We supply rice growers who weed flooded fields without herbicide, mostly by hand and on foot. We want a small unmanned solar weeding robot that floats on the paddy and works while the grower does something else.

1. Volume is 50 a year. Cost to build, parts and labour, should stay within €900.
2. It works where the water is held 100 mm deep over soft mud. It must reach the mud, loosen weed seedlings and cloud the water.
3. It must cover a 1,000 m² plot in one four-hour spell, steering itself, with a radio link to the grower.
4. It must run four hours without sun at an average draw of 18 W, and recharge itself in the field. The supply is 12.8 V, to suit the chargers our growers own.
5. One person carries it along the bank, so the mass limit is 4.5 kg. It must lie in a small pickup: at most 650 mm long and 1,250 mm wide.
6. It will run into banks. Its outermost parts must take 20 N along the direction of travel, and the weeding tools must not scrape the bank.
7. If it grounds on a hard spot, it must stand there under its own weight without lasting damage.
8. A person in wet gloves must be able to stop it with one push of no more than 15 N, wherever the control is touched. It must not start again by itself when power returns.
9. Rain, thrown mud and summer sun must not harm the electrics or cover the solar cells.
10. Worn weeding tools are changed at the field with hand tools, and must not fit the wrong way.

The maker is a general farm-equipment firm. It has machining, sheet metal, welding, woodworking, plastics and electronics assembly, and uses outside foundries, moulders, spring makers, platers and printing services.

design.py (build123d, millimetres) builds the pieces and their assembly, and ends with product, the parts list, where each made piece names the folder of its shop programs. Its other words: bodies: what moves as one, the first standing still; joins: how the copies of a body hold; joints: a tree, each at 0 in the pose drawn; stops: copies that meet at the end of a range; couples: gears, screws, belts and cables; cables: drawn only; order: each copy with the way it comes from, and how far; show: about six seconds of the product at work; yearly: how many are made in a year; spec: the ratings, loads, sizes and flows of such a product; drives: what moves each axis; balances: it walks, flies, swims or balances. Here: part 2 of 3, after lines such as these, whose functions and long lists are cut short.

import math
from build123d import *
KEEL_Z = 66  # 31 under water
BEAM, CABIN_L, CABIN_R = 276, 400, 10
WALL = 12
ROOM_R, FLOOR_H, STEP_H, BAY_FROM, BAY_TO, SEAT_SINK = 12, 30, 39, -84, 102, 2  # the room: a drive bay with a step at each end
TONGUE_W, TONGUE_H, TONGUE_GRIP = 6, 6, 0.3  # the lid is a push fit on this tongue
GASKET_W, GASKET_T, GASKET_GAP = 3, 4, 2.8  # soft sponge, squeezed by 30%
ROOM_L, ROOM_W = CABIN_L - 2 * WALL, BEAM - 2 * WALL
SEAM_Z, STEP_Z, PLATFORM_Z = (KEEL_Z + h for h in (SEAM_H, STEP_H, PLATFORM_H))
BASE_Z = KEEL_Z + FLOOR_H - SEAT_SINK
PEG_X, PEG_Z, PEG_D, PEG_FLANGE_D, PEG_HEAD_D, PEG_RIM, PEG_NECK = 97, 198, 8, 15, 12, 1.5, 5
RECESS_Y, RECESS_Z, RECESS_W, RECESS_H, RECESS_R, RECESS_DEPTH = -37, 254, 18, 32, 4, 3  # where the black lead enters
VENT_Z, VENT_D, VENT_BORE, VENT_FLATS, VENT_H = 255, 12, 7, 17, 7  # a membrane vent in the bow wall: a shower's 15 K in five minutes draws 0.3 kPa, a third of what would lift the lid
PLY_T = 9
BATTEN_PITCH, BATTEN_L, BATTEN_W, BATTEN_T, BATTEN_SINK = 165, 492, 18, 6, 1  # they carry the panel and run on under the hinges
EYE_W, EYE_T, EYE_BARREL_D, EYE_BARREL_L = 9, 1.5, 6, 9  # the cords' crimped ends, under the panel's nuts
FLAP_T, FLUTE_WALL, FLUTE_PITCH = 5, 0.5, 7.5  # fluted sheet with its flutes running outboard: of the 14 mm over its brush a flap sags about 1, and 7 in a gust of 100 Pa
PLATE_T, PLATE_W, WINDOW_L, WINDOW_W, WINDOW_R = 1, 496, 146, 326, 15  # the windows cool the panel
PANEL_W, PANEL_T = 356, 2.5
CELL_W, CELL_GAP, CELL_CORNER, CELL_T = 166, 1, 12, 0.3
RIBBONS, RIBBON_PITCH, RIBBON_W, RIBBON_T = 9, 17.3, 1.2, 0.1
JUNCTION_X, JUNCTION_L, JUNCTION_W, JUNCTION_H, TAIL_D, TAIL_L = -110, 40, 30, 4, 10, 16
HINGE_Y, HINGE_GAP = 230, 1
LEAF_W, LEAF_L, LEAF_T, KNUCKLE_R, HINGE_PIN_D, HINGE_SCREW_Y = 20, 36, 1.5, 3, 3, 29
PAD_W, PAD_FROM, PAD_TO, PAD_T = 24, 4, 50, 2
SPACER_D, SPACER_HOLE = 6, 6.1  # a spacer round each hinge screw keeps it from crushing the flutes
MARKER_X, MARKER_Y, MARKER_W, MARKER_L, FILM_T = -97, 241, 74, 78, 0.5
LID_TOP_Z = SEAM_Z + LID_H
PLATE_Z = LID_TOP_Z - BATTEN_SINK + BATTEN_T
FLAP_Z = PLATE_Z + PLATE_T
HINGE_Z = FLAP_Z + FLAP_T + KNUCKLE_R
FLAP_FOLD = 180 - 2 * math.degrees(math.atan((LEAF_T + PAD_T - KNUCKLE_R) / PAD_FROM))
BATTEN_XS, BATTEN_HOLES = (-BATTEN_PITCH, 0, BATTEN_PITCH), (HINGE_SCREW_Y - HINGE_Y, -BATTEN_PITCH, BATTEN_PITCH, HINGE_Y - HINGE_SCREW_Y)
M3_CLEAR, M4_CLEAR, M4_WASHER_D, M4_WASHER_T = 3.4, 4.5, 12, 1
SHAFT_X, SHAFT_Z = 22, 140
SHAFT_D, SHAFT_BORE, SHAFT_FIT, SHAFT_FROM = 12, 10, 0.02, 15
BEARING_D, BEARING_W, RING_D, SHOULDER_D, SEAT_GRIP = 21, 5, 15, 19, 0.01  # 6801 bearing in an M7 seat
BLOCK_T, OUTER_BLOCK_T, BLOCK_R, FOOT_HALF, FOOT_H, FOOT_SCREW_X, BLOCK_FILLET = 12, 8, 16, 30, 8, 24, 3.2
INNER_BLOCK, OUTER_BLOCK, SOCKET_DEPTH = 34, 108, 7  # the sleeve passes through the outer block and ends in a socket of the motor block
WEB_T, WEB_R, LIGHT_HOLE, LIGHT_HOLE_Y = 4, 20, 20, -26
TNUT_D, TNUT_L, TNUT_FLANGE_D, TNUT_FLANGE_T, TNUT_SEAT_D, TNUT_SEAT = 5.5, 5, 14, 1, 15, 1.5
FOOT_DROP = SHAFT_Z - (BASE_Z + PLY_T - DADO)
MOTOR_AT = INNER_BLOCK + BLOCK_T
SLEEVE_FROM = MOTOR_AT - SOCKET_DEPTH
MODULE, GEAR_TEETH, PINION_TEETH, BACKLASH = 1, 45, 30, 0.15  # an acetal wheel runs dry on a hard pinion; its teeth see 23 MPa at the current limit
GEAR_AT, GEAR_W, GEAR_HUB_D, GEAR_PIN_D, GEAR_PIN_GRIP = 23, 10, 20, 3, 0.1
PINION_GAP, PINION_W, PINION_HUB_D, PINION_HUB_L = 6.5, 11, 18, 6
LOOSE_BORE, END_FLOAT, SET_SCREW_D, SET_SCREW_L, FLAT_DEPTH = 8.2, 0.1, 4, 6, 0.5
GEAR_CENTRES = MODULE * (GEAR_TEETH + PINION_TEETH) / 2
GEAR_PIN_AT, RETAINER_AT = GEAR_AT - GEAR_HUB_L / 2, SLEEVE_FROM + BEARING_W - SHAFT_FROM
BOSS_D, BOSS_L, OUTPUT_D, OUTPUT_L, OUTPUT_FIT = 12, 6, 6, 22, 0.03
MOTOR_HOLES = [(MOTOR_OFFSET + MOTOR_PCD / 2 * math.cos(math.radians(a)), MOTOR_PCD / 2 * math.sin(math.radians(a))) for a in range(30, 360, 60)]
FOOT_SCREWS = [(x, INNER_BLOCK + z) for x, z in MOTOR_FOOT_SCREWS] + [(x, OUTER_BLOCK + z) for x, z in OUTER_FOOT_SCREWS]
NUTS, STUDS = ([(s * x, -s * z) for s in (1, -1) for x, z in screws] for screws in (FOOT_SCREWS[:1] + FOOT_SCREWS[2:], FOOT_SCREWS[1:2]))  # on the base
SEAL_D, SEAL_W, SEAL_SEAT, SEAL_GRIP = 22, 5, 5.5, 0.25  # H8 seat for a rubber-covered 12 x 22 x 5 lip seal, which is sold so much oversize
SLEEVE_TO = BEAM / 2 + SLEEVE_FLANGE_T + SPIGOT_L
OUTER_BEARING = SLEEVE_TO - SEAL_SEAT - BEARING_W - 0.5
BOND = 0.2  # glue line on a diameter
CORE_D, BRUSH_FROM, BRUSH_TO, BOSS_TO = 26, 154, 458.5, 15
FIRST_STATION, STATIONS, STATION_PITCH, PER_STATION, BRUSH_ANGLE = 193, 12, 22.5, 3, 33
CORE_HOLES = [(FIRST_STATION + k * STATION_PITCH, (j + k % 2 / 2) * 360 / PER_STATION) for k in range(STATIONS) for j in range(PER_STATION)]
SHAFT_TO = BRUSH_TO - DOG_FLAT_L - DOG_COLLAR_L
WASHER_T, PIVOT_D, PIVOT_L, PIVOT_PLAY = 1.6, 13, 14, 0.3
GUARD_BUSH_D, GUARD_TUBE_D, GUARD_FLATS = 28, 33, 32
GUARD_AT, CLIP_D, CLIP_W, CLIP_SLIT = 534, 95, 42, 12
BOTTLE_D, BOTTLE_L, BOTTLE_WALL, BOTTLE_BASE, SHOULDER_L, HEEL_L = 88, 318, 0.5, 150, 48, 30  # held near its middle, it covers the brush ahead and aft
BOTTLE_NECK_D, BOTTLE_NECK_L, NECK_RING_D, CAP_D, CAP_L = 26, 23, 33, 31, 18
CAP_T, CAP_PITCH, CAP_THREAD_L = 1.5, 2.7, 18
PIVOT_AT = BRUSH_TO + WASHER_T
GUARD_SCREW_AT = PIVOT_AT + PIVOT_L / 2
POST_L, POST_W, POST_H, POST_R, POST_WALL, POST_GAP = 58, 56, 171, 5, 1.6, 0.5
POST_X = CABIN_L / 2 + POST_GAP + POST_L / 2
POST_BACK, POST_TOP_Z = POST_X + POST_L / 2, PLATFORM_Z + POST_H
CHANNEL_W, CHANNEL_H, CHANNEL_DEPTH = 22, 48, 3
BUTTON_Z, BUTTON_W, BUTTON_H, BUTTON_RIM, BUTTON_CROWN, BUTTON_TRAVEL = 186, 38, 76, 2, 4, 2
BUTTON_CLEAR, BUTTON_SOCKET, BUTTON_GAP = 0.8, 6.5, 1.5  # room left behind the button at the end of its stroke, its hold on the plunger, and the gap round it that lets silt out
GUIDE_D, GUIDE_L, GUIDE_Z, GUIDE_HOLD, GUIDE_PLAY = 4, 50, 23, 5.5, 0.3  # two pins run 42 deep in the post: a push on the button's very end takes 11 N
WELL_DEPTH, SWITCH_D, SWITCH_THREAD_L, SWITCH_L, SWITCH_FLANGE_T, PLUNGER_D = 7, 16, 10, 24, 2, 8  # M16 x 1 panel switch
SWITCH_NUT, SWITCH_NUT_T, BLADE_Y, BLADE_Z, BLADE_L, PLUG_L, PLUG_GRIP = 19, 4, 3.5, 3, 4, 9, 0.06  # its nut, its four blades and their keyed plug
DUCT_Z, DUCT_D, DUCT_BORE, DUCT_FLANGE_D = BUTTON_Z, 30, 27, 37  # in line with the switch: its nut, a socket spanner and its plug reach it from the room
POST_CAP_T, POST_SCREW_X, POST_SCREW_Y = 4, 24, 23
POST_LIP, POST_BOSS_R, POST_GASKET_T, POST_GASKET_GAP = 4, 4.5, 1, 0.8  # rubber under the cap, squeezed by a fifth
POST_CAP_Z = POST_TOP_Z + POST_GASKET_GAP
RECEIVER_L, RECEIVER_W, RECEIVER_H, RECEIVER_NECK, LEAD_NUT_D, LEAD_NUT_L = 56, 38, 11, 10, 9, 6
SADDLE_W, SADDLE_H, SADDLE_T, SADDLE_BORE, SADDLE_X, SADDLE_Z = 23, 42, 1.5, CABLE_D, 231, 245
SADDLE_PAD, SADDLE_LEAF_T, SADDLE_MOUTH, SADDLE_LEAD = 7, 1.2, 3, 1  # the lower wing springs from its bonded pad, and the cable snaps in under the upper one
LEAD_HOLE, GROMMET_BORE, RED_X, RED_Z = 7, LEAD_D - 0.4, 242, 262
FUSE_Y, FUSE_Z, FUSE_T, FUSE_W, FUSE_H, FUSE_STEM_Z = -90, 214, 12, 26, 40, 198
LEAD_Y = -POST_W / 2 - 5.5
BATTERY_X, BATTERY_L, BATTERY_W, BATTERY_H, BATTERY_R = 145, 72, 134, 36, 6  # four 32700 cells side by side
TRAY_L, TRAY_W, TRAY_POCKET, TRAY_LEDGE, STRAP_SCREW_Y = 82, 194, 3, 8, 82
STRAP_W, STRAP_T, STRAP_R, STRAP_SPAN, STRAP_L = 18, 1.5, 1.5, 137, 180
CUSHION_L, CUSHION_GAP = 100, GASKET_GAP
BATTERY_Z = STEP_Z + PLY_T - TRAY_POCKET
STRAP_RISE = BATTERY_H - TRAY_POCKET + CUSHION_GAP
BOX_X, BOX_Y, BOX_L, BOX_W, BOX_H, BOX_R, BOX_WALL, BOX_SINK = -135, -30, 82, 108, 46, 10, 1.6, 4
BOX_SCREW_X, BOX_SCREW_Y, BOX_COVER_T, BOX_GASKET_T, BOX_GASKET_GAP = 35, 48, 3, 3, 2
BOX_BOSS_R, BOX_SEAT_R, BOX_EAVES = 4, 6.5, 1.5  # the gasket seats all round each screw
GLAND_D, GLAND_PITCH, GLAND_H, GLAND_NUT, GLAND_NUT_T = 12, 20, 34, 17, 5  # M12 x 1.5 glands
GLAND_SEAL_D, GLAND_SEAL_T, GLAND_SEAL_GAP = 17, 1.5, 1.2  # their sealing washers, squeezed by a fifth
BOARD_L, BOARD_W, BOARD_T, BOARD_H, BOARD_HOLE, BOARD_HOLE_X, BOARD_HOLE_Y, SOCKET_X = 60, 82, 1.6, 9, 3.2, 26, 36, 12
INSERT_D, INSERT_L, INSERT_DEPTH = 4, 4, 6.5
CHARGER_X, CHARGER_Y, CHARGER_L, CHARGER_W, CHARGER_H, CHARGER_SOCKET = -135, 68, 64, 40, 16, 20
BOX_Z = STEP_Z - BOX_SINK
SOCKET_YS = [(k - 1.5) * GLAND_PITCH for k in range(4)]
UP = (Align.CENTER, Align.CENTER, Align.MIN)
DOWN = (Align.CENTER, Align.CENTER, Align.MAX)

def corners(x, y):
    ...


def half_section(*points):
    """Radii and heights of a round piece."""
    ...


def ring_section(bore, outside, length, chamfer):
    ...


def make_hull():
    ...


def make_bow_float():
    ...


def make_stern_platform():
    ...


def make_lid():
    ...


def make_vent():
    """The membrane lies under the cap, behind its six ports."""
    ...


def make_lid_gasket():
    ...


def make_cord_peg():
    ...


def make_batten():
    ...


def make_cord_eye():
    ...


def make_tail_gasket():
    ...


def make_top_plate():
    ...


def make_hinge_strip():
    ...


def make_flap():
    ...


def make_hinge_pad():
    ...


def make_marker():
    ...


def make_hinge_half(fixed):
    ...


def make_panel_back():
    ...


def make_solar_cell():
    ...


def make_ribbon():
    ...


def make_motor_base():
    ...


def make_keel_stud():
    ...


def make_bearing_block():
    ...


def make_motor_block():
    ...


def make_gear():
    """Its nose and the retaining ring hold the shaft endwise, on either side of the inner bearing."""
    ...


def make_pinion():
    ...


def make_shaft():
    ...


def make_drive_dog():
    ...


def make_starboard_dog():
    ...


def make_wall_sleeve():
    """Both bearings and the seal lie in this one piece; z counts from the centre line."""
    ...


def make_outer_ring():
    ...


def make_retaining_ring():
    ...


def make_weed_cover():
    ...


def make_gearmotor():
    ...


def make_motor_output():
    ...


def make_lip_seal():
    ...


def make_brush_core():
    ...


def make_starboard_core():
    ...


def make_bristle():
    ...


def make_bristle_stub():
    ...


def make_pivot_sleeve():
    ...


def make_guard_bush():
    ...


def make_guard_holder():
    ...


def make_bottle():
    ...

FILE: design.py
def make_bottle_cap():
    with BuildPart() as cap:
        Cylinder(CAP_D / 2, CAP_L, align=DOWN)
        fillet(cap.edges().group_by(Axis.Z)[-1], 2)
        with Locations((0, 0, -CAP_T)):
            Cylinder(BOTTLE_NECK_D / 2, CAP_L, align=DOWN, mode=Mode.SUBTRACT)
    return cap.part


# Stern post
def post_rim():
    """The face that the cap's gasket lies on."""
    with BuildSketch() as opening:
        Rectangle(POST_L - 2 * POST_LIP, POST_W - 2 * POST_LIP)
        with Locations(*corners(POST_SCREW_X, POST_SCREW_Y)):
            Circle(POST_BOSS_R, mode=Mode.SUBTRACT)
        fillet(opening.vertices(), 2)
    with BuildSketch() as rim:
        RectangleRounded(POST_L, POST_W, POST_R)
        add(opening.sketch, mode=Mode.SUBTRACT)
    return rim.sketch


def make_post_gasket():
    with BuildPart() as gasket:
        extrude(post_rim(), amount=POST_GASKET_T)
        with Locations(*corners(POST_SCREW_X, POST_SCREW_Y)):
            Hole(M3_CLEAR / 2)
    return gasket.part


def make_stern_post():
    back = lambda z: Plane((POST_L / 2, 0, z - PLATFORM_Z), x_dir=(0, 1, 0), z_dir=(1, 0, 0))
    with BuildPart() as post:
        with BuildSketch():
            RectangleRounded(POST_L, POST_W, POST_R)
        extrude(amount=POST_H)
        with BuildSketch(Plane.XY.offset(POST_WALL)):
            RectangleRounded(POST_L - 2 * POST_WALL, POST_W - 2 * POST_WALL, POST_R - POST_WALL)
        extrude(amount=POST_H, mode=Mode.SUBTRACT)
        extrude(Pos(0, 0, POST_H) * post_rim(), amount=-2)
        with Locations(*[(x, y, POST_H) for x, y in corners(POST_SCREW_X, POST_SCREW_Y)]):
            Cylinder(POST_BOSS_R, 12, align=DOWN)
            Cylinder(INSERT_D / 2, INSERT_DEPTH, align=DOWN, mode=Mode.SUBTRACT)
        for grow, mode in ((POST_WALL, Mode.ADD), (0, Mode.SUBTRACT)):
            with BuildSketch(back(BUTTON_Z)):
                Ellipse(BUTTON_W / 2 + BUTTON_GAP + grow, BUTTON_H / 2 + BUTTON_GAP + grow)
            extrude(amount=-WELL_DEPTH - grow, mode=mode)
            with BuildSketch(back(POST_TOP_Z - 4 - CHANNEL_H / 2)):
                RectangleRounded(CHANNEL_W + 2 * grow, CHANNEL_H + 2 * grow, 3 + grow)
            extrude(amount=-CHANNEL_DEPTH - grow, mode=mode)
        with BuildSketch(back(BUTTON_Z).offset(-WELL_DEPTH)):  # a rim that keeps the switch from turning
            RegularPolygon(SWITCH_NUT / 2 + 2.3, 6, major_radius=False)
            RegularPolygon(SWITCH_NUT / 2 + 0.3, 6, major_radius=False, mode=Mode.SUBTRACT)
        extrude(amount=SWITCH_FLANGE_T)
        mouth = BUTTON_AT - BUTTON_TRAVEL - GUIDE_PLAY - WELL_DEPTH
        with Locations(*[back(BUTTON_Z + s * GUIDE_Z).offset(mouth) for s in (-1, 1)]):  # the guides are open at both ends, and their mouths take a slap on the button
            Cylinder((GUIDE_D + GUIDE_PLAY) / 2 + POST_WALL, POST_L + mouth, align=DOWN)
            CounterSinkHole((GUIDE_D + GUIDE_PLAY) / 2, GUIDE_D / 2 + 0.5, POST_L, 90)
        with Locations(back(BUTTON_Z).offset(-WELL_DEPTH)):
            Cylinder(SWITCH_D / 2 + 0.2, POST_WALL, align=DOWN, mode=Mode.SUBTRACT)
        with Locations(Plane((POST_WALL - POST_L / 2, 0, DUCT_Z - PLATFORM_Z), z_dir=(-1, 0, 0))):
            Cylinder(DUCT_FLANGE_D / 2, POST_WALL + POST_GAP, align=UP)
            Cylinder((DUCT_D - 2 * BOND) / 2, POST_WALL + POST_GAP + WALL, align=UP)
            Cylinder(DUCT_BORE / 2, POST_WALL + POST_GAP + WALL, align=UP, mode=Mode.SUBTRACT)
        with Locations(Plane((RED_X - POST_X, POST_W / 2, RED_Z - PLATFORM_Z), z_dir=(0, -1, 0))):
            Cylinder(LEAD_HOLE / 2, POST_WALL, align=UP, mode=Mode.SUBTRACT)
    return post.part


def make_post_cap():
    with BuildPart() as cap:
        with BuildSketch():
            RectangleRounded(POST_L, POST_W, POST_R)
            with Locations(*corners(POST_SCREW_X, POST_SCREW_Y)):
                Circle(M3_CLEAR / 2, mode=Mode.SUBTRACT)
        extrude(amount=POST_CAP_T)
    return cap.part


BUTTON_AT = SWITCH_FLANGE_T + BUTTON_TRAVEL + BUTTON_CLEAR
BUTTON_BACK = WELL_DEPTH - BUTTON_AT


def make_stop_button():
    with BuildPart() as button:
        with BuildSketch():
            Ellipse(BUTTON_W / 2, BUTTON_H / 2)
        extrude(amount=BUTTON_BACK + BUTTON_RIM)
        for rise, share in ((0, 1), (0.5, 0.8), (0.85, 0.5), (1, 0.2)):
            with BuildSketch(Plane.XY.offset(BUTTON_BACK + BUTTON_RIM + rise * BUTTON_CROWN)):
                Ellipse(share * BUTTON_W / 2, share * BUTTON_H / 2)
        loft()
        Cylinder(PLUNGER_D / 2 + 0.5, BUTTON_SOCKET, align=UP, mode=Mode.SUBTRACT)
        with GridLocations(0, 2 * GUIDE_Z, 1, 2):
            Cylinder((GUIDE_D + BOND / 2) / 2, GUIDE_HOLD, align=UP, mode=Mode.SUBTRACT)
    return button.part


def switch_blades(grip=0):
    """Four blades, and a key beside the upper pair."""
    with BuildSketch() as blades:
        with Locations(*corners(BLADE_Y, BLADE_Z)):
            Rectangle(2.8, 0.8 - grip)
        with Locations((0, BLADE_Z + 2)):
            Rectangle(1.5, 2)
    return blades.sketch


def make_switch_plug():
    with BuildPart() as plug:
        Cylinder(SWITCH_D / 2 - 0.5, PLUG_L, align=DOWN)
        extrude(switch_blades(PLUG_GRIP), amount=-BLADE_L - 0.5, mode=Mode.SUBTRACT)
    return plug.part


def make_switch_body():
    with BuildPart() as body:
        Cylinder(SWITCH_D / 2, SWITCH_THREAD_L, align=DOWN)
        Cylinder(SWITCH_D / 2 - 1, SWITCH_L - BLADE_L, align=DOWN)
        with BuildSketch():
            RegularPolygon(SWITCH_NUT / 2, 6, major_radius=False)
        extrude(amount=SWITCH_FLANGE_T)
        extrude(Pos(0, 0, BLADE_L - SWITCH_L) * switch_blades(), amount=-BLADE_L)
        with Locations((0, 0, SWITCH_FLANGE_T)):
            Cylinder(PLUNGER_D / 2 + 0.04, 12 + BUTTON_TRAVEL, align=DOWN, mode=Mode.SUBTRACT)
            with Locations((0, 0, -10)):
                Cylinder(PLUNGER_D / 2 + 1.2, 2 + BUTTON_TRAVEL, align=DOWN, mode=Mode.SUBTRACT)
    return body.part


def make_switch_plunger():
    with BuildPart() as plunger:
        with Locations((0, 0, SWITCH_FLANGE_T - 10)):
            Cylinder(PLUNGER_D / 2, 10 + BUTTON_TRAVEL + BUTTON_CLEAR + BUTTON_SOCKET, align=UP)
            Cylinder(PLUNGER_D / 2 + 1, 2, align=DOWN)
    return plunger.part


def make_receiver():
    with BuildPart() as receiver:
        with BuildSketch():
            RectangleRounded(RECEIVER_L, RECEIVER_W, 6)
        extrude(amount=RECEIVER_H)
        fillet(receiver.edges().group_by(Axis.Z)[-1], 4)
        with Locations(Location((0, 0, 4), (0, 90, 0))):
            Cylinder(3, RECEIVER_L / 2 + RECEIVER_NECK + LEAD_NUT_L, align=UP)
    return receiver.part


def make_lead_nut():
    with BuildPart() as nut:
        revolve(ring_section(6, LEAD_NUT_D, LEAD_NUT_L, 0.5), Axis.Z)
    return nut.part


def make_cable_saddle():
    with BuildPart() as saddle:
        with BuildSketch(Plane.YZ) as section:
            with Locations((-SADDLE_H / 4, 0), (SADDLE_H / 4, SADDLE_MOUTH)):
                Rectangle(SADDLE_H / 2, SADDLE_T, align=(Align.CENTER, Align.MIN))
            chamfer(section.vertices().group_by(Axis.X)[-1].sort_by(Axis.Y)[0], SADDLE_LEAD)
            for grow, mode in ((SADDLE_T, Mode.ADD), (0, Mode.SUBTRACT)):
                Rectangle(SADDLE_BORE + 2 * grow, SADDLE_BORE / 2, align=(Align.CENTER, Align.MIN), mode=mode)
                with Locations((0, SADDLE_BORE / 2)):
                    Circle(SADDLE_BORE / 2 + grow, mode=mode)
            Rectangle(SADDLE_H / 2, SADDLE_MOUTH, align=Align.MIN, mode=Mode.SUBTRACT)
            SlotOverall(SADDLE_H - 2 * SADDLE_PAD, 2 * (SADDLE_T - SADDLE_LEAF_T), mode=Mode.SUBTRACT)
            split(bisect_by=Plane.XZ, keep=Keep.BOTTOM)
        extrude(amount=SADDLE_W / 2, both=True)
    return saddle.part


def make_fuse_holder():
    with BuildPart() as holder:
        Box(FUSE_T, FUSE_W, FUSE_H, align=(Align.MIN, Align.CENTER, Align.CENTER))
        fillet(holder.edges().filter_by(Axis.X), 3)
        chamfer(holder.edges().group_by(Axis.X)[-1], 1.5)
        with Locations((FUSE_T / 2, 0, 0)):
            Cylinder(3, FUSE_H / 2 + 3, align=UP)
        with Locations(Location((0, 0, FUSE_STEM_Z - FUSE_Z), (0, -90, 0))):
            Cylinder((LEAD_HOLE - BOND) / 2, WALL, align=UP)
    return holder.part


def make_grommet():
    with BuildPart() as grommet:
        revolve(half_section((GROMMET_BORE / 2, -6), (LEAD_HOLE / 2, -6), (LEAD_HOLE / 2, 0), (4.5, 0), (4.5, 1), (GROMMET_BORE / 2, 1)), Axis.Z)
    return grommet.part


# Battery, controller and charger
def make_battery_tray():
    with BuildPart() as tray:
        with BuildSketch():
            RectangleRounded(TRAY_L, TRAY_W, ROOM_R)
        extrude(amount=PLY_T)
        with BuildSketch(Plane.XY.offset(PLY_T)):
            RectangleRounded(BATTERY_L + 1, BATTERY_W + 1, BATTERY_R)
        extrude(amount=-TRAY_POCKET, mode=Mode.SUBTRACT)
        with BuildSketch():
            RectangleRounded(BATTERY_L - 2 * TRAY_LEDGE, BATTERY_W - 2 * TRAY_LEDGE, BATTERY_R)
        extrude(amount=PLY_T, mode=Mode.SUBTRACT)
        with Locations(*[Location((0, s * STRAP_SCREW_Y, 0), (180, 0, 0)) for s in (-1, 1)]):
            CounterBoreHole(TNUT_D / 2, TNUT_SEAT_D / 2, TNUT_SEAT)
    return tray.part


def make_battery_strap():
    leg, low, high = (STRAP_SPAN + STRAP_T) / 2, STRAP_T / 2, STRAP_RISE + STRAP_T / 2
    with BuildPart() as strap:
        with BuildSketch(Plane.YZ):
            with BuildLine() as middle:
                FilletPolyline((-STRAP_L / 2, low), (-leg, low), (-leg, high), (leg, high), (leg, low), (STRAP_L / 2, low), radius=STRAP_R + STRAP_T / 2)
            trace(line_width=STRAP_T)
        extrude(amount=STRAP_W / 2, both=True)
        with Locations((0, -STRAP_SCREW_Y), (0, STRAP_SCREW_Y)):
            Hole(M4_CLEAR / 2)
    return strap.part


def make_battery_cushion():
    with BuildPart() as cushion:
        with BuildSketch():
            RectangleRounded(STRAP_W, CUSHION_L, 2)
        extrude(amount=GASKET_T)
    return cushion.part


BATTERY_POSTS = {"plus": (-22, -52), "minus": (-22, -30), "charge": (-22, 50)}


def make_battery():
    with BuildPart() as battery:
        with BuildSketch():
            RectangleRounded(BATTERY_L, BATTERY_W, BATTERY_R)
        extrude(amount=BATTERY_H)
        fillet(battery.edges().group_by(Axis.Z)[-1], 2)
        with Locations(*BATTERY_POSTS.values()):
            Box(7, 11, BATTERY_H + 6, align=UP)  # keyed plugs
    return battery.part


def box_outline(inset=0):
    with BuildSketch() as outline:
        RectangleRounded(BOX_L - 2 * inset, BOX_W - 2 * inset, BOX_R - inset)
    return outline.sketch


def make_controller_box():
    with BuildPart() as box:
        extrude(box_outline(), amount=BOX_H)
        extrude(Pos(0, 0, BOX_WALL) * box_outline(BOX_WALL), amount=BOX_H, mode=Mode.SUBTRACT)
        with BuildSketch():
            with Locations(*corners(BOX_SCREW_X, BOX_SCREW_Y)):
                Circle(BOX_SEAT_R)
            add(box_outline(), mode=Mode.INTERSECT)
        extrude(amount=BOX_H)
        for x, y, height in ((BOX_SCREW_X, BOX_SCREW_Y, BOX_H + BOX_GASKET_GAP), (BOARD_HOLE_X, BOARD_HOLE_Y, BOARD_H)):
            with Locations(*[(i, j, height) for i, j in corners(x, y)]):
                Cylinder(BOX_BOSS_R, height, align=DOWN)
                Cylinder(INSERT_D / 2, INSERT_DEPTH, align=DOWN, mode=Mode.SUBTRACT)
        with Locations(*[Location((BOX_L / 2, y, GLAND_H), (0, 90, 0)) for y in SOCKET_YS]):
            Cylinder(GLAND_D / 2 + 0.2, BOX_WALL, align=DOWN, mode=Mode.SUBTRACT)
    return box.part


def make_box_gasket():
    with BuildSketch() as opening:
        add(box_outline(BOX_WALL + 2))
        with Locations(*corners(BOX_SCREW_X, BOX_SCREW_Y)):
            Circle(BOX_SEAT_R + 1, mode=Mode.SUBTRACT)
        fillet(opening.vertices(), 2)
    with BuildPart() as gasket:
        with BuildSketch():
            add(box_outline(-BOX_EAVES))
            add(opening.sketch, mode=Mode.SUBTRACT)
            with Locations(*corners(BOX_SCREW_X, BOX_SCREW_Y)):
                Circle(BOX_BOSS_R + 0.1, mode=Mode.SUBTRACT)
        extrude(amount=BOX_GASKET_T)
    return gasket.part


def make_box_cover():
    with BuildPart() as cover:
        extrude(box_outline(-BOX_EAVES), amount=BOX_COVER_T)
        with Locations(*corners(BOX_SCREW_X, BOX_SCREW_Y)):
            Hole(M3_CLEAR / 2)
    return cover.part


def make_controller_board():
    with BuildPart() as board:
        with BuildSketch():
            Rectangle(BOARD_L, BOARD_W)
            with Locations(*corners(BOARD_HOLE_X, BOARD_HOLE_Y)):
                Circle(BOARD_HOLE / 2, mode=Mode.SUBTRACT)
        extrude(amount=BOARD_T)
    return board.part


def make_charger():
    with BuildPart() as charger:
        with BuildSketch():
            RectangleRounded(CHARGER_L, CHARGER_W, 4)
        extrude(amount=CHARGER_H)
        with GridLocations(2 * CHARGER_SOCKET, 0, 2, 1):
            Box(7, 11, CHARGER_H + 8, align=UP)  # keyed plugs: panel in, battery out
    return charger.part


# Standard parts
def make_screw(d, length, head_d, head_h, domed=True):
    with BuildPart() as screw:
        Cylinder(head_d / 2, head_h, align=UP)
        fillet(screw.edges().group_by(Axis.Z)[-1], 0.8 * head_h if domed else 0.4)
        Cylinder(d / 2, length, align=DOWN)
        with BuildSketch(Plane.XY.offset(head_h)):
            RegularPolygon(d / 3, 6)
        extrude(amount=-head_h / 2, mode=Mode.SUBTRACT)
    return screw.part


def make_lock_nut(d, flats, hex_h, height):
    with BuildPart() as nut:
        with BuildSketch():
            RegularPolygon(flats / 2, 6, major_radius=False)
        extrude(amount=hex_h)
        Cylinder(0.47 * flats, height, align=UP)
        Hole(d / 2)
    return nut.part


def make_panel_nut(d, flats, height):
    with BuildPart() as nut:
        with BuildSketch():
            RegularPolygon(flats / 2, 6, major_radius=False)
            Circle(d / 2, mode=Mode.SUBTRACT)
        extrude(amount=-height)
    return nut.part


def make_rod(d, length, align=UP, bore=0):
    with BuildPart() as rod:
        Cylinder(d / 2, length, align=align)
        if bore:
            Hole(bore / 2)
    return rod.part


def make_dowel(d, length):
    with BuildPart() as dowel:
        Cylinder(d / 2, length, align=UP)
        chamfer(dowel.edges().filter_by(GeomType.CIRCLE), d / 10)
    return dowel.part


def make_t_nut():
    with BuildPart() as nut:
        Cylinder(TNUT_FLANGE_D / 2, TNUT_FLANGE_T, align=DOWN)
        Cylinder(TNUT_D / 2, TNUT_L, align=UP)
        Hole(2)
    return nut.part


def make_gland():
    with BuildPart() as gland:
        with BuildSketch():
            RegularPolygon(7.5, 6, major_radius=False)
        extrude(amount=3.5)
        revolve(half_section((0, -8), (6, -8), (6, 5.5), (8.3, 5.5), (8.3, 17), (6, 22), (0, 22)), Axis.Z)
        Hole(3)
    return gland.part


def frame(origin, x_dir, z_dir):
    return Plane(origin, x_dir=x_dir, z_dir=z_dir).location


def out(z):
    return Pos(0, 0, z)


AXLE = (SHAFT_X, 0, SHAFT_Z)
AXLES = [frame(AXLE, (1, 0, 0), (0, -1, 0)), frame(AXLE, (-1, 0, 0), (0, 1, 0))]  # port, starboard; the port motor lies aft and the other forward
GUARDS = [frame(AXLE, (1, 0, 0), (0, s, 0)) for s in (-1, 1)]
BRUSHES = [AXLES[0] * Rot(0, 0, BRUSH_ANGLE), AXLES[1] * Rot(0, 0, 180 - BRUSH_ANGLE)]
ROOTS = [brush * out(z) * Rot(0, 0, a) * Rot(flip, 0, 0) for brush, flip in zip(BRUSHES, (0, 180)) for z, a in CORE_HOLES]
MOTORS = [axle * Pos(GEAR_CENTRES, 0, MOTOR_AT) * Rot(180, 0, 0) for axle in AXLES]
OUTPUTS = [motor * Rot(0, 0, 180 + 180 / PINION_TEETH) for motor in MOTORS]
BEARINGS = [axle * out(z) for axle in AXLES for z in (SLEEVE_FROM, OUTER_BEARING)]
HINGE_LINES = [Pos(0, s * HINGE_Y, 0) * Rot(0, 0, 90 - 90 * s) for s in (-1, 1)]
HINGES = [line * Pos(x, 0, HINGE_Z) for line in HINGE_LINES for x in BATTEN_XS]
LEAVES = [hinge * Rot(0, 0, turn) for turn in (180, 0) for hinge in HINGES]  # six fixed, then six on the flaps
BOTTLES = [frame((SHAFT_X + BOTTLE_BASE, s * GUARD_AT, SHAFT_Z), (0, 0, 1), (-1, 0, 0)) for s in (-1, 1)]
SWITCH = frame((POST_BACK - WELL_DEPTH, 0, BUTTON_Z), (0, 1, 0), (1, 0, 0))
BOX = Pos(BOX_X, BOX_Y, BOX_Z)
GLANDS = [BOX * frame((BOX_L / 2, y, GLAND_H), (0, 0, 1), (1, 0, 0)) for y in SOCKET_YS]
INNER_SADDLES = [(SHAFT_X, -1, 186), (60, 1, 190), (15, 1, 180)]  # x, side and height on the room's walls
SADDLES = [frame((SADDLE_X, -POST_W / 2, SADDLE_Z), (1, 0, 0), (0, -1, 0)), *[frame((x, s * ROOM_W / 2, z), (s, 0, 0), (0, -s, 0)) for x, s, z in INNER_SADDLES]]
UPRIGHT, OVER = Rot(-90, 0, 0), Rot(180, 0, 0)
CELL_AT = (CELL_W + CELL_GAP) / 2
PANEL_TOP_Z = FLAP_Z + PANEL_T
PAD_TOP = LEAF_T + PAD_T - KNUCKLE_R
NUT_SEATS = [leaf * Pos(0, HINGE_SCREW_Y, -KNUCKLE_R - FLAP_T - (PLATE_T + BATTEN_T if k < len(HINGES) else 0)) * OVER for k, leaf in enumerate(LEAVES)]
EYES = [frame((x, y, PLATE_Z - BATTEN_T), (y, 0, 0), (0, 0, -1)) for x, y in corners(BATTEN_PITCH, BATTEN_PITCH)]
POST_SCREWS = [Pos(POST_X + x, y, POST_TOP_Z) for x, y in corners(POST_SCREW_X, POST_SCREW_Y)]
BOARD_SCREWS = [BOX * Pos(x, y, BOARD_H) for x, y in corners(BOARD_HOLE_X, BOARD_HOLE_Y)]
COVER_SCREWS = [BOX * Pos(x, y, BOX_H + BOX_GASKET_GAP) for x, y in corners(BOX_SCREW_X, BOX_SCREW_Y)]

if __name__ == "__main__":
    def copies(piece, places):
        return [place * piece for place in places]

    def both(piece, place, frames=AXLES):
        return [each * place * piece for each in frames]

    assembly = Compound(children=[
        Location((0, 0, KEEL_Z)) * make_hull(),  # Hull-1
        Location((-CABIN_L / 2, 0, KEEL_Z), (0, 0, 180)) * make_bow_float(),  # Bow float-1
        Location((CABIN_L / 2, 0, KEEL_Z)) * make_stern_platform(),  # Stern platform-1
        Location((0, 0, SEAM_Z)) * make_lid(),  # Lid-1
        frame((-CABIN_L / 2, 0, VENT_Z), (0, 1, 0), (-1, 0, 0)) * make_vent(),  # Vent-1
        Location((0, 0, SEAM_Z + TONGUE_H)) * make_lid_gasket(),  # Lid gasket-1
        *copies(make_cord_peg(), [frame((x, y, PEG_Z), (1, 0, 0), (0, y, 0)) for x, y in corners(PEG_X, BEAM / 2)]),  # Cord peg
        *copies(make_batten(), [Pos(x, 0, PLATE_Z - BATTEN_T) for x in BATTEN_XS]),  # Batten
        Location((JUNCTION_X, 0, LID_TOP_Z)) * make_tail_gasket(),  # Tail gasket-1
        Location((0, 0, PLATE_Z)) * make_top_plate(),  # Top plate-1
        Location((0, 0, FLAP_Z)) * make_panel_back(),  # Panel back-1
        *copies(make_solar_cell(), [Pos(x, y, PANEL_TOP_Z) for x, y in corners(CELL_AT, CELL_AT)]),  # Solar cell
        *copies(make_ribbon(), [Pos(s * CELL_AT + (k - RIBBONS // 2) * RIBBON_PITCH, 0, PANEL_TOP_Z + CELL_T) for s in (-1, 1) for k in range(RIBBONS)]),  # Bus ribbon
        *both(make_hinge_strip(), out(FLAP_Z) * Rot(0, 0, 180), HINGE_LINES),  # Hinge strip
        *both(make_flap(), out(FLAP_Z), HINGE_LINES),  # Flap
        *copies(make_marker(), [Pos(MARKER_X, s * MARKER_Y, FLAP_Z + FLAP_T) * Rot(0, 0, 90 - 90 * s) for s in (-1, 1)]),  # Marker
        *both(make_rod(SPACER_D, FLAP_T, DOWN, 4.3), Pos(0, HINGE_SCREW_Y, -KNUCKLE_R), LEAVES),  # Flute spacer
        *copies(make_hinge_half(True), HINGES),  # Hinge fixed leaf
        *copies(make_hinge_half(False), HINGES),  # Hinge flap leaf
        *both(make_hinge_pad(), out(LEAF_T - KNUCKLE_R), LEAVES),  # Hinge pad
        *both(make_screw(4, 25, 7.6, 2.2), Pos(0, HINGE_SCREW_Y, PAD_TOP), LEAVES[:6]),  # Strip screw
        *both(make_screw(4, 16, 7.6, 2.2), Pos(0, HINGE_SCREW_Y, PAD_TOP), LEAVES[6:]),  # Flap screw
        *copies(make_screw(4, 18, 7.6, 2.2), [Pos(x, y, PANEL_TOP_Z) for x, y in corners(BATTEN_PITCH, BATTEN_PITCH)]),  # Panel screw
        *copies(make_rod(M4_WASHER_D, M4_WASHER_T, bore=4.3), NUT_SEATS),  # Roof washer
        *copies(make_cord_eye(), EYES),  # Cord eye
        *copies(make_lock_nut(4, 7, 3.2, 5), [*[seat * out(M4_WASHER_T) for seat in NUT_SEATS], *[eye * out(EYE_T) for eye in EYES]]),  # Roof nut
        Location((SHAFT_X, 0, BASE_Z)) * make_motor_base(),  # Motor base-1
        *copies(make_t_nut(), [*[Pos(SHAFT_X + x, y, BASE_Z + TNUT_SEAT) for x, y in NUTS], *[Pos(BATTERY_X, s * STRAP_SCREW_Y, STEP_Z + TNUT_SEAT) for s in (-1, 1)]]),  # T-nut
        *copies(make_keel_stud(), [Pos(SHAFT_X + x, y, KEEL_Z) for x, y in STUDS]),  # Keel stud
        *both(make_motor_block(), out(INNER_BLOCK)),  # Motor block
        *both(make_bearing_block(), out(OUTER_BLOCK)),  # Bearing block
        *copies(make_screw(4, 14, 7, 4, False), [axle * Pos(x, FOOT_H - FOOT_DROP, z) * UPRIGHT for axle in AXLES for x, z in FOOT_SCREWS]),  # Foot screw
        *copies(make_outer_ring(), BEARINGS),  # Bearing outer ring
        *copies(make_rod(RING_D, BEARING_W, bore=SHAFT_D), BEARINGS),  # Bearing inner ring
        *copies(make_gearmotor(), MOTORS),  # Gearmotor
        *copies(make_motor_output(), OUTPUTS),  # Motor output
        *copies(make_screw(3, 8, 5.7, 1.65), [motor * Pos(x, y, WEB_T) for motor in MOTORS for x, y in MOTOR_HOLES]),  # Motor screw
        *both(make_pinion(), out(PINION_GAP + PINION_HUB_L + PINION_W) * Rot(0, 180, 0), OUTPUTS),  # Pinion
        *both(make_rod(SET_SCREW_D, SET_SCREW_L, DOWN), Pos(0, OUTPUT_D / 2 - FLAT_DEPTH + SET_SCREW_L, PINION_GAP + PINION_HUB_L / 2) * UPRIGHT, OUTPUTS),  # Pinion set screw
        *both(make_gear(), out(GEAR_AT + GEAR_W) * OVER),  # Gear
        *both(make_dowel(GEAR_PIN_D, GEAR_HUB_D), Pos(0, -GEAR_HUB_D / 2, GEAR_PIN_AT) * UPRIGHT),  # Gear pin
        *both(make_shaft(), out(SHAFT_FROM)),  # Shaft
        *both(make_retaining_ring(), out(SLEEVE_FROM + BEARING_W)),  # Retaining ring
        BRUSHES[0] * out(SHAFT_TO) * make_drive_dog(),  # Drive dog-1
        BRUSHES[1] * out(SHAFT_TO) * make_starboard_dog(),  # Starboard dog-1
        *copies(make_wall_sleeve(), AXLES),  # Wall sleeve
        *both(make_lip_seal(), out(SLEEVE_TO - SEAL_SEAT)),  # Lip seal
        *both(make_weed_cover(), out(BEAM / 2)),  # Weed cover
        BRUSHES[0] * make_brush_core(),  # Brush core-1
        BRUSHES[1] * make_starboard_core(),  # Starboard core-1
        *copies(make_bristle_stub(), ROOTS),  # Bristle stub
        *copies(make_bristle(), ROOTS),  # Bristle
        *copies(make_rod(16, WASHER_T, bore=8.4), [axle * out(z) for axle in AXLES for z in (BRUSH_TO, PIVOT_AT + PIVOT_L)]),  # Guard washer
        *both(make_pivot_sleeve(), out(PIVOT_AT)),  # Pivot sleeve
        *both(make_lock_nut(8, 13, 6.8, 9.2), out(PIVOT_AT + PIVOT_L + WASHER_T)),  # Shaft nut
        *both(make_guard_bush(), out(PIVOT_AT + PIVOT_PLAY / 2), GUARDS),  # Guard bush

        *both(make_guard_holder(), out(GUARD_AT), GUARDS),  # Guard holder
        *copies(make_screw(3, 8, 5.7, 1.65), [guard * Pos(s * GUARD_FLATS / 2, 0, GUARD_SCREW_AT) * Rot(0, 90 * s, 0) for guard in GUARDS for s in (-1, 1)]),  # Guard screw
        *copies(make_bottle(), BOTTLES),  # Bottle
        *both(make_bottle_cap(), out(BOTTLE_L + CAP_T), BOTTLES),  # Bottle cap
        Location((POST_X, 0, PLATFORM_Z)) * make_stern_post(),  # Stern post-1
        Location((POST_X, 0, POST_CAP_Z - POST_GASKET_T)) * make_post_gasket(),  # Post gasket-1
        Location((POST_X, 0, POST_CAP_Z)) * make_post_cap(),  # Post cap-1
        Location((POST_X, 0, POST_CAP_Z + POST_CAP_T)) * make_receiver(),  # Receiver-1
        frame((POST_X + RECEIVER_L / 2 + RECEIVER_NECK, 0, POST_CAP_Z + POST_CAP_T + 4), (0, 1, 0), (1, 0, 0)) * make_lead_nut(),  # Lead nut-1
        SWITCH * make_switch_body(),  # Stop switch-1
        SWITCH * out(-POST_WALL) * Rot(0, 0, 30) * make_panel_nut(SWITCH_D, SWITCH_NUT, SWITCH_NUT_T),  # Switch nut-1
        SWITCH * out(BLADE_L - SWITCH_L) * make_switch_plug(),  # Switch plug-1
        SWITCH * make_switch_plunger(),  # Switch plunger-1
        SWITCH * out(BUTTON_AT) * make_stop_button(),  # Stop button-1
        *copies(make_dowel(GUIDE_D, GUIDE_L), [SWITCH * Pos(0, s * GUIDE_Z, BUTTON_AT + GUIDE_HOLD - GUIDE_L) for s in (-1, 1)]),  # Guide pin
        Location((CABIN_L / 2, FUSE_Y, FUSE_Z)) * make_fuse_holder(),  # Fuse holder-1
        *copies(make_cable_saddle(), SADDLES),  # Cable saddle
        *copies(make_grommet(), [frame((RED_X, POST_W / 2, RED_Z), (1, 0, 0), (0, 1, 0)), frame((CABIN_L / 2 - RECESS_DEPTH, LEAD_Y, SADDLE_Z), (0, 1, 0), (1, 0, 0))]),  # Grommet
        Location((BATTERY_X, 0, STEP_Z)) * make_battery_tray(),  # Battery tray-1
        Location((BATTERY_X, 0, BATTERY_Z)) * make_battery(),  # Battery-1
        Location((BATTERY_X, 0, STEP_Z + PLY_T)) * make_battery_strap(),  # Battery strap-1
        Location((BATTERY_X, 0, STEP_Z + PLY_T + STRAP_RISE - GASKET_T)) * make_battery_cushion(),  # Battery cushion-1
        *copies(make_screw(4, 10, 7, 4, False), [Pos(BATTERY_X, s * STRAP_SCREW_Y, STEP_Z + PLY_T + STRAP_T) for s in (-1, 1)]),  # Strap screw
        BOX * make_controller_box(),  # Controller box-1
        BOX * out(BOARD_H) * make_controller_board(),  # Controller board-1
        BOX * out(BOX_H + BOX_GASKET_GAP - BOX_GASKET_T) * make_box_gasket(),  # Box gasket-1
        BOX * out(BOX_H + BOX_GASKET_GAP) * make_box_cover(),  # Box cover-1
        *both(make_rod(GLAND_SEAL_D, GLAND_SEAL_T, bore=GLAND_D), out((GLAND_SEAL_GAP - GLAND_SEAL_T) / 2), GLANDS),  # Gland washer
        *both(make_gland(), out(GLAND_SEAL_GAP), GLANDS),  # Cable gland
        *both(make_panel_nut(GLAND_D, GLAND_NUT, GLAND_NUT_T), out(-BOX_WALL), GLANDS),  # Gland nut
        *copies(make_rod(INSERT_D, INSERT_L, DOWN, 3), POST_SCREWS + BOARD_SCREWS + COVER_SCREWS),  # Insert
        *both(make_screw(3, 8, 5.7, 1.65), out(POST_GASKET_GAP + POST_CAP_T), POST_SCREWS),  # Cap screw
        *both(make_screw(3, 6, 5.7, 1.65), out(BOARD_T), BOARD_SCREWS),  # Board screw
        *both(make_screw(3, 8, 5.7, 1.65), out(BOX_COVER_T), COVER_SCREWS),  # Cover screw
        Location((CHARGER_X, CHARGER_Y, STEP_Z)) * make_charger(),  # Charger-1
    ])


def made(name, material, finish, **more):
    return {name: {"folder": name.lower().replace(" ", "_"), "material": material, "finish": finish, **more}}


def bought(names, what, finish=None, **more):
    return {name: {"bought": what, **({"finish": finish} if finish else {}), **more} for name in names.split(", ")}


def tapped(d, pitch, start, end, male=False):
    return {"male": male, "d": d, "pitch": pitch, "from": start, "to": end}


def named(piece, *numbers):
    return [f"{piece}-{n}" for n in numbers]


def span(piece, first, last):
    return named(piece, *range(first, last + 1))


WHITE, FROSTED, BLACK, TAN, STEEL = "#f4f3f0 plastic", "#b9bcc4 plastic", "black plastic", "#a08f70 plastic", "stainless steel"
ORANGE = "#f7a84a plastic"
PANEL = "semi-flexible solar panel 18 V 20 W, 356 x 356"
HINGE = "stainless strap hinge 72 x 20 x 1.5"
MOTOR = "DC gear motor 37 mm, 12 V 12 W, steel spur gearbox 100:1, 100 rpm, with Hall encoder"
BOTTLE = "PET drink bottle with screw cap, 1.5 litres, 88 x 320"
RECEIVER = "GNSS receiver with compass, 3.3 V 0.2 W, IP67"
STOP = "latching two-pole push switch M16 x 1, IP67, 24 V 10 A"

pieces = {
    **made("Hull", "foam", WHITE),  # extruded polystyrene board of 35 kg/m3, as are the floats and the lid
    **made("Bow float", "foam", WHITE),
    **made("Stern platform", "foam", WHITE),
    **made("Lid", "foam", WHITE),
    **made("Lid gasket", "foam", "black foam"),  # closed-cell EPDM sponge, as are the other foam gaskets and the cushion
    **made("Cord peg", "PVC", WHITE),
    **made("Batten", "plywood", "#4a4a4a paint"),
    **made("Tail gasket", "foam", "black foam"),
    **made("Top plate", "PC", "#9a9ca0 plastic"),
    **made("Hinge strip", "PP", FROSTED),
    **made("Flap", "PP", FROSTED),  # UV-stabilised, as are the strips and the markers
    **made("Marker", "PP", ORANGE),
    **made("Hinge pad", "ASA", BLACK),
    **made("Motor base", "plywood", "plywood"),
    **made("Motor block", "aluminium 6061-T6", "aluminium"),
    **made("Bearing block", "aluminium 6061-T6", "aluminium"),
    **made("Pinion", "aluminium 7075-T6", "aluminium"),
    **made("Gear", "acetal (POM)", WHITE),
    **made("Keel stud", "aluminium 6061-T6", "aluminium"),
    **made("Shaft", "stainless steel 304", STEEL),
    **made("Drive dog", "stainless steel 304", STEEL),
    **made("Starboard dog", "stainless steel 304", STEEL),
    **made("Wall sleeve", "aluminium 6061-T6", "aluminium"),
    **made("Weed cover", "PA12", "#a4a5a3 plastic"),
    **made("Brush core", "PA12", TAN),
    **made("Starboard core", "PA12", TAN),
    **made("Bristle stub", "ASA", BLACK),
    **made("Bristle", "stainless spring steel 301", STEEL, flexible=True),
    **made("Pivot sleeve", "stainless steel 303", STEEL),
    **made("Guard bush", "acetal (POM)", WHITE),
    **made("Guard holder", "PA12", WHITE),
    **made("Stern post", "PA12", WHITE),
    **made("Post gasket", "rubber EPDM", "black rubber"),
    **made("Post cap", "ASA", BLACK),
    **made("Stop button", "PA12", ORANGE),
    **made("Cable saddle", "PA12", "#6e6a6c plastic"),
    **made("Battery tray", "plywood", "plywood"),
    **made("Battery strap", "aluminium 5052-H32", "aluminium"),
    **made("Battery cushion", "foam", "black foam"),
    **made("Controller box", "ASA", "light grey plastic"),
    **made("Box gasket", "foam", "black foam"),
    **made("Box cover", "acrylic", "clear"),
    **made("Controller board", "FR4", "green"),
    **bought("Panel back", PANEL, "white plastic", material="PET", grams=290),
    **bought("Solar cell", PANEL, "#4b4a58 plastic", material="glass", grams=11),
    **bought("Bus ribbon", PANEL, "#d8d8de paint", material="copper", grams=0.4),
    **bought("Hinge fixed leaf, Hinge flap leaf", HINGE, STEEL, material="stainless steel 304", grams=10.5),
    **bought("Gearmotor", MOTOR, "zinc steel", material="steel", grams=185, threads=[tapped(3, 0.5, [x, y, 0], [x, y, -6]) for x, y in MOTOR_HOLES]),
    **bought("Motor output", MOTOR, "steel", material="steel", grams=6),
    **bought("Bearing outer ring, Bearing inner ring", "BEARING 6801", STEEL),  # stainless, sealed on both sides
    **bought("Lip seal", "rotary shaft lip seal 12 x 22 x 5, NBR", "black rubber", material="rubber NBR", grams=3),
    **bought("Retaining ring", "retaining ring DIN 471 12 x 1", STEEL, material="stainless spring steel 301", grams=0.5, flexible=True),
    **bought("Gear pin", "ISO2338 3x20", STEEL),
    **bought("Guide pin", "ISO2338 4x50", STEEL),
    **bought("Vent", "membrane vent plug 12, IP67, 4 L/min at 7 kPa", "light grey plastic", material="PA6", grams=3),
    **bought("Bottle", BOTTLE, "clear", material="PET", grams=40, threads=[tapped(BOTTLE_NECK_D, CAP_PITCH, [0, 0, BOTTLE_L], [0, 0, BOTTLE_L - CAP_THREAD_L], True)]),
    **bought("Bottle cap", BOTTLE, "#e6dc6e plastic", material="HDPE", grams=3, threads=[tapped(BOTTLE_NECK_D, CAP_PITCH, [0, 0, -CAP_L], [0, 0, -CAP_T])]),
    **bought("Stop switch", STOP, BLACK, material="PA6", grams=12, threads=[tapped(SWITCH_D, 1, [0, 0, 0], [0, 0, -SWITCH_THREAD_L], True)]),
    **bought("Switch plunger", STOP, BLACK, material="PA6", grams=2),
    **bought("Switch plug", "keyed four-way harness plug for an M16 switch, 2.8 mm receptacles, 10 A", "#2a62b8 plastic", material="PA6", grams=2.5),
    **bought("Receiver", RECEIVER, "#3a3a3c plastic", material="ABS", grams=28),
    **bought("Lead nut", RECEIVER, "nickel", material="brass", grams=1.5),  # the coupling nut of its keyed plug
    **bought("Fuse holder", "sealed bulkhead fuse holder with blade fuse 32 V 7.5 A", "black plastic", material="PA6", grams=18),
    **bought("Grommet", "sleeve grommet 3.6 x 7 for a 4 mm lead, EPDM", "#d9d9d9 rubber", material="rubber EPDM", grams=0.3),
    **bought("Battery", "LiFePO4 battery pack 12.8 V 6 Ah, with protection board and thermistor", "#2a62b8 plastic", material="PVC", grams=600),
    **bought("Charger", "potted solar charge controller for LiFePO4, 14.4 V 2 A, fused output", BLACK, material="ABS", grams=50),
    **bought("Cord eye", "stainless crimp eye M4 for 4 mm shock cord", STEEL, material="stainless steel 304", grams=2.5),
    **bought("T-nut", "stainless pronged T-nut M4", STEEL, material="stainless steel 304", grams=1.6, threads=[tapped(4, 0.7, [0, 0, -TNUT_FLANGE_T], [0, 0, TNUT_L])]),
    **bought("Cable gland", "GLAND M12"),
    **bought("Gland washer", "gland sealing washer M12, 12 x 17 x 1.5, EPDM", "black rubber", material="rubber EPDM", grams=0.2),
    **bought("Gland nut", "gland lock nut M12 x 1.5", BLACK, material="PA6", grams=0.8, threads=[tapped(GLAND_D, 1.5, [0, 0, 0], [0, 0, -GLAND_NUT_T])]),
    **bought("Switch nut", "panel nut M16 x 1", BLACK, material="PA6", grams=0.5, threads=[tapped(SWITCH_D, 1, [0, 0, 0], [0, 0, -SWITCH_NUT_T])]),
    **bought("Insert", "INSERT M3x4"),
    **bought("Strip screw", "ISO7380 M4x25", STEEL),
    **bought("Flap screw", "ISO7380 M4x16", STEEL),
    **bought("Panel screw", "ISO7380 M4x18", STEEL),
    **bought("Roof washer", "large washer ISO 7093 M4, 4.3 x 12 x 1", STEEL, material="stainless steel 304", grams=0.8),
    **bought("Flute spacer", "stainless spacer for M4, 4.3 x 6 x 5", STEEL, material="stainless steel 304", grams=0.55),
    **bought("Roof nut", "ISO10511 M4", STEEL),
    **bought("Foot screw", "ISO4762 M4x14", STEEL),
    **bought("Strap screw", "ISO4762 M4x10", STEEL),
    **bought("Motor screw, Guard screw, Cap screw, Cover screw", "ISO7380 M3x8", STEEL),
    **bought("Board screw", "ISO7380 M3x6", STEEL),
    **bought("Pinion set screw", "ISO4026 M4x6", STEEL),
    **bought("Guard washer", "ISO7089 M8", STEEL),
    **bought("Shaft nut", "ISO7040 M8", STEEL),
}

SIDES = ((1, "port", -1), (2, "starboard", 1))
PER_BRUSH = STATIONS * PER_STATION
ABOVE, BELOW, AHEAD, ASTERN = [0, 0, 1], [0, 0, -1], [-1, 0, 0], [1, 0, 0]
RATIO = GEAR_TEETH / PINION_TEETH


def step(copies, way=None, travel=30):
    return {"put": copies if isinstance(copies, list) else [copies], **({"from": way, "travel": travel} if way else {})}


def group(name, *steps):
    return {"group": name, "steps": list(steps)}


def heading(place, way=(1, 0, 0)):
    return [round(v, 6) for v in (place * Pos(*way)).position - place.position]


def run(d, finish, *points, radius=None):
    """A cable along straight runs between the points, with a bend of three diameters or more at each."""
    points = [Vector(p) for p in points]
    ways = [(b - a).normalized() for a, b in zip(points, points[1:])]
    through = [(points[0], ways[0])]
    for k in range(1, len(points) - 1):
        room = min((points[k] - points[j]).length * (0.95 if j in (0, len(points) - 1) else 0.48) for j in (k - 1, k + 1))
        cut = min((radius or 3.3 * d) * math.tan(math.radians(ways[k - 1].get_angle(ways[k])) / 2), room)
        through += [(points[k] - ways[k - 1] * cut, ways[k - 1]), (points[k] + ways[k] * cut, ways[k])]
    through.append((points[-1], ways[-1]))
    return {"d": d, "finish": finish, "through": [["hull", [round(v, 2) for v in p], [round(v, 3) for v in way]] for p, way in through]}


bodies, joints, couples, drives, stops = {"hull": ["Hull-1"]}, [], [], [], []
# Set screws and the screws of the drive go in with removable threadlocker; the nuts of the roof and the shafts have nylon rings.
joins = [
    ["Lid-1", "Hull-1", "press"],  # a push fit in foam, held down by the two shock cords
    *[[c, "Hull-1", "glue"] for c in (*span("Cord peg", 1, 4), *span("Wall sleeve", 1, 2), *span("Keel stud", 1, 2), "Lid gasket-1", "Bow float-1", "Stern platform-1", "Motor base-1", "Battery tray-1", "Controller box-1", "Stern post-1", "Fuse holder-1")],
    ["Charger-1", "Hull-1", "glue"], ["Receiver-1", "Post cap-1", "glue"],  # foam tape, which peels off to change them
    ["Cable saddle-1", "Stern post-1", "glue"], *[[c, "Hull-1", "glue"] for c in span("Cable saddle", 2, 4)],  # by the pad, with the mouth upward
    *[[c, "Lid-1", "glue"] for c in (*span("Batten", 1, 3), "Grommet-2", "Tail gasket-1", "Vent-1")],
    *[[c, "Motor base-1", "press"] for c in span("T-nut", 1, 6)], *[[c, "Battery tray-1", "press"] for c in span("T-nut", 7, 8)],  # prongs driven into the wood
    *[[c, "Stern post-1", "press"] for c in span("Insert", 1, 4)], *[[c, "Controller box-1", "press"] for c in span("Insert", 5, 12)],  # knurled and set hot
    ["Stop button-1", "Switch plunger-1", "glue"],  # a soft bed of silicone: the pins alone guide the button, and it pulls off to change the switch
    *[[c, "Stop button-1", "glue"] for c in span("Guide pin", 1, 2)], ["Switch plug-1", "Stop switch-1", "press"],
    ["Grommet-1", "Stern post-1", "glue"], ["Stern post-1", "Stern platform-1", "glue"],
    *[[c, "Panel back-1", "glue"] for c in span("Solar cell", 1, 4)],
    *[[f"Bus ribbon-{k + 1}", f"Solar cell-{k // RIBBONS * 2 + 1}", "glue"] for k in range(2 * RIBBONS)],  # one bought laminate, with its cells cut in strips for 18 V and a clear film over them
    ["Battery cushion-1", "Battery strap-1", "glue"], ["Box gasket-1", "Box cover-1", "glue"], ["Post gasket-1", "Post cap-1", "glue"],
]
base_steps, drive_steps, brush_steps, flap_steps = [], [], [], []
for n, side, s in SIDES:
    one, two, three = (lambda piece: f"{piece}-{n}"), (lambda piece: span(piece, 2 * n - 1, 2 * n)), (lambda piece, skip=0: span(piece, skip + 3 * n - 2, skip + 3 * n))
    outboard, inboard, roots = [0, s, 0], [0, -s, 0], range((n - 1) * PER_BRUSH + 1, n * PER_BRUSH + 1)
    brush, motor, guard, flap = (f"{side} {name}" for name in ("brush", "motor", "guard", "flap"))
    outer_rings, inner_rings, washers = two("Bearing outer ring"), two("Bearing inner ring"), two("Guard washer")
    dog, core = (("Drive dog-1", "Brush core-1"), ("Starboard dog-1", "Starboard core-1"))[n - 1]
    bodies[brush] = [*map(one, ("Shaft", "Retaining ring", "Gear", "Gear pin", "Pivot sleeve", "Shaft nut")), dog, core, *inner_rings, *washers, *named("Bristle stub", *roots), *named("Bristle", *roots)]
    bodies[motor] = [*map(one, ("Motor output", "Pinion", "Pinion set screw"))]
    bodies[guard] = [*map(one, ("Guard bush", "Guard holder", "Bottle", "Bottle cap")), *two("Guard screw")]
    bodies[flap] = [one("Flap"), one("Marker"), *three("Hinge flap leaf"), *three("Flap screw"), *three("Hinge pad", 6), *three("Flute spacer", 6), *three("Roof washer", 6), *three("Roof nut", 6)]
    joins += [*[[c, one("Wall sleeve"), "press"] for c in outer_rings], [one("Gear pin"), one("Gear"), "press"],
              [dog, one("Shaft"), "weld"],  # TIG, tight all round, dressed flush and passivated
              *[[c, one("Shaft"), "glue"] for c in inner_rings], [one("Wall sleeve"), one("Bearing block"), "glue"],  # slip fits with a removable retaining compound
              [one("Lip seal"), one("Wall sleeve"), "press"], [one("Weed cover"), one("Wall sleeve"), "snap"], [one("Guard holder"), one("Bottle"), "snap"],
              [one("Marker"), one("Flap"), "weld"],  # ultrasonic spots, as fluted sheet is usually joined
              *[[c, core, "glue"] for c in named("Bristle stub", *roots)], *[[f"Bristle stub-{k}", f"Bristle-{k}", "overmould"] for k in roots]]
    joints += [  # a positive turn of a brush paddles ahead
        {"name": brush, "type": "hinge", "on": "hull", "moves": brush, "at": [SHAFT_X, s * OUTER_BEARING, SHAFT_Z], "axis": [0, -1, 0]},
        {"name": motor, "type": "hinge", "on": "hull", "moves": motor, "at": [SHAFT_X - s * GEAR_CENTRES, s * MOTOR_AT, SHAFT_Z], "axis": [0, -1, 0]},
        {"name": guard, "type": "hinge", "on": brush, "moves": guard, "at": [SHAFT_X, s * GUARD_SCREW_AT, SHAFT_Z], "axis": [0, -1, 0], "holds_by": "load"},
        {"name": flap, "type": "hinge", "on": "hull", "moves": flap, "at": [0, s * HINGE_Y, HINGE_Z], "axis": [s, 0, 0], "range": [0, round(FLAP_FOLD)], "holds_by": "hand"}]
    stops += [{"joint": flap, "at": 0, "between": [one("Flap"), "Top plate-1"]}, {"joint": flap, "at": round(FLAP_FOLD), "between": [three("Hinge pad", 6)[1], three("Hinge pad")[1]]}]
    couples.append({"follows": motor, "drive": brush, "ratio": -RATIO, "between": [one("Pinion"), one("Gear")]})
    # The gearmotor gives 0.42 N m at 90 rpm and 1.4 N m at its bridge's 2.5 A limit; the gear pair is 95% efficient.
    drives.append({"joint": brush, "by": [one("Gearmotor"), one("Motor output")], "rated": 0.6, "peak": 2.0, "speed": 360, "brake": False})
    foot_screws = span("Foot screw", 4 * n - 3, 4 * n)
    base_steps += [step(one("Bearing block"), ABOVE, 60), step(foot_screws[2:], ABOVE, 60)]
    drive_steps += [
        group(f"{side} motor", step(one("Motor block")), step([one("Gearmotor"), one("Motor output")], outboard), step(span("Motor screw", 6 * n - 5, 6 * n), inboard),
              step(one("Pinion"), inboard), step(one("Pinion set screw"), heading(OUTPUTS[n - 1], (0, 1, 0)))),
        step(f"@{side} motor", ABOVE, 120), step(foot_screws[:2], ABOVE, 120),  # these two are tightened once the sleeve has lined the block up
        group(f"{side} spindle", step(one("Wall sleeve")), step([outer_rings[0], inner_rings[0]], inboard),
              group(f"{side} shaft", step(one("Shaft")), step(dog, outboard), step(one("Retaining ring"), inboard, 35)), step(f"@{side} shaft", outboard, 145),
              step([outer_rings[1], inner_rings[1]], outboard, 355), step(one("Lip seal"), outboard, 350)),
        step(f"@{side} spindle", outboard, 135),
        {"put": [one("Gear")], "path": [[0, -s * 26, 0], [0, 0, 110]]}, step(one("Gear pin"), ABOVE, 90), step(one("Weed cover"), outboard, 360)]
    rows = [roots[k::2 * PER_STATION] for k in range(2 * PER_STATION)]
    brush_steps += [
        group(f"{side} brush head", step(core), *[group(f"tine-{k}", step(f"Bristle-{k}"), step(f"Bristle stub-{k}", heading(ROOTS[k - 1], (-1, 0, 0)), 40)) for k in roots],  # moulded on
              *[step(named("@tine", *row), heading(ROOTS[row[0] - 1]), 15) for row in rows]),
        step(f"@{side} brush head", outboard, 340), step(washers[0], outboard, 35), step(one("Pivot sleeve"), outboard, 35), step(one("Guard bush"), outboard, 35),
        step(washers[1], outboard), step(one("Shaft nut"), outboard),
        group(f"{side} float", step([one("Bottle"), one("Bottle cap")]), step(one("Guard holder"), ASTERN, 180)), step(f"@{side} float", outboard, 35),
        step(two("Guard screw")[0], AHEAD), step(two("Guard screw")[1], ASTERN)]
    flap_steps += [step(one("Hinge strip"), ABOVE), step(one("Flap"), ABOVE), step(one("Marker"), ABOVE), step([*three("Flute spacer"), *three("Flute spacer", 6)], ABOVE),
                   *[step([fixed, moving], ABOVE) for fixed, moving in zip(three("Hinge fixed leaf"), three("Hinge flap leaf"))]]

bodies["stop button"] = ["Switch plunger-1", "Stop button-1", *span("Guide pin", 1, 2)]
joints.append({"name": "stop button", "type": "slide", "on": "hull", "moves": "stop button", "at": [POST_BACK, 0, BUTTON_Z], "axis": [-1, 0, 0], "range": [0, BUTTON_TRAVEL], "holds_by": ["Switch plunger-1", "Stop switch-1"]})
stops += [{"joint": "stop button", "at": at, "between": ["Switch plunger-1", "Stop switch-1"]} for at in (0, BUTTON_TRAVEL)]
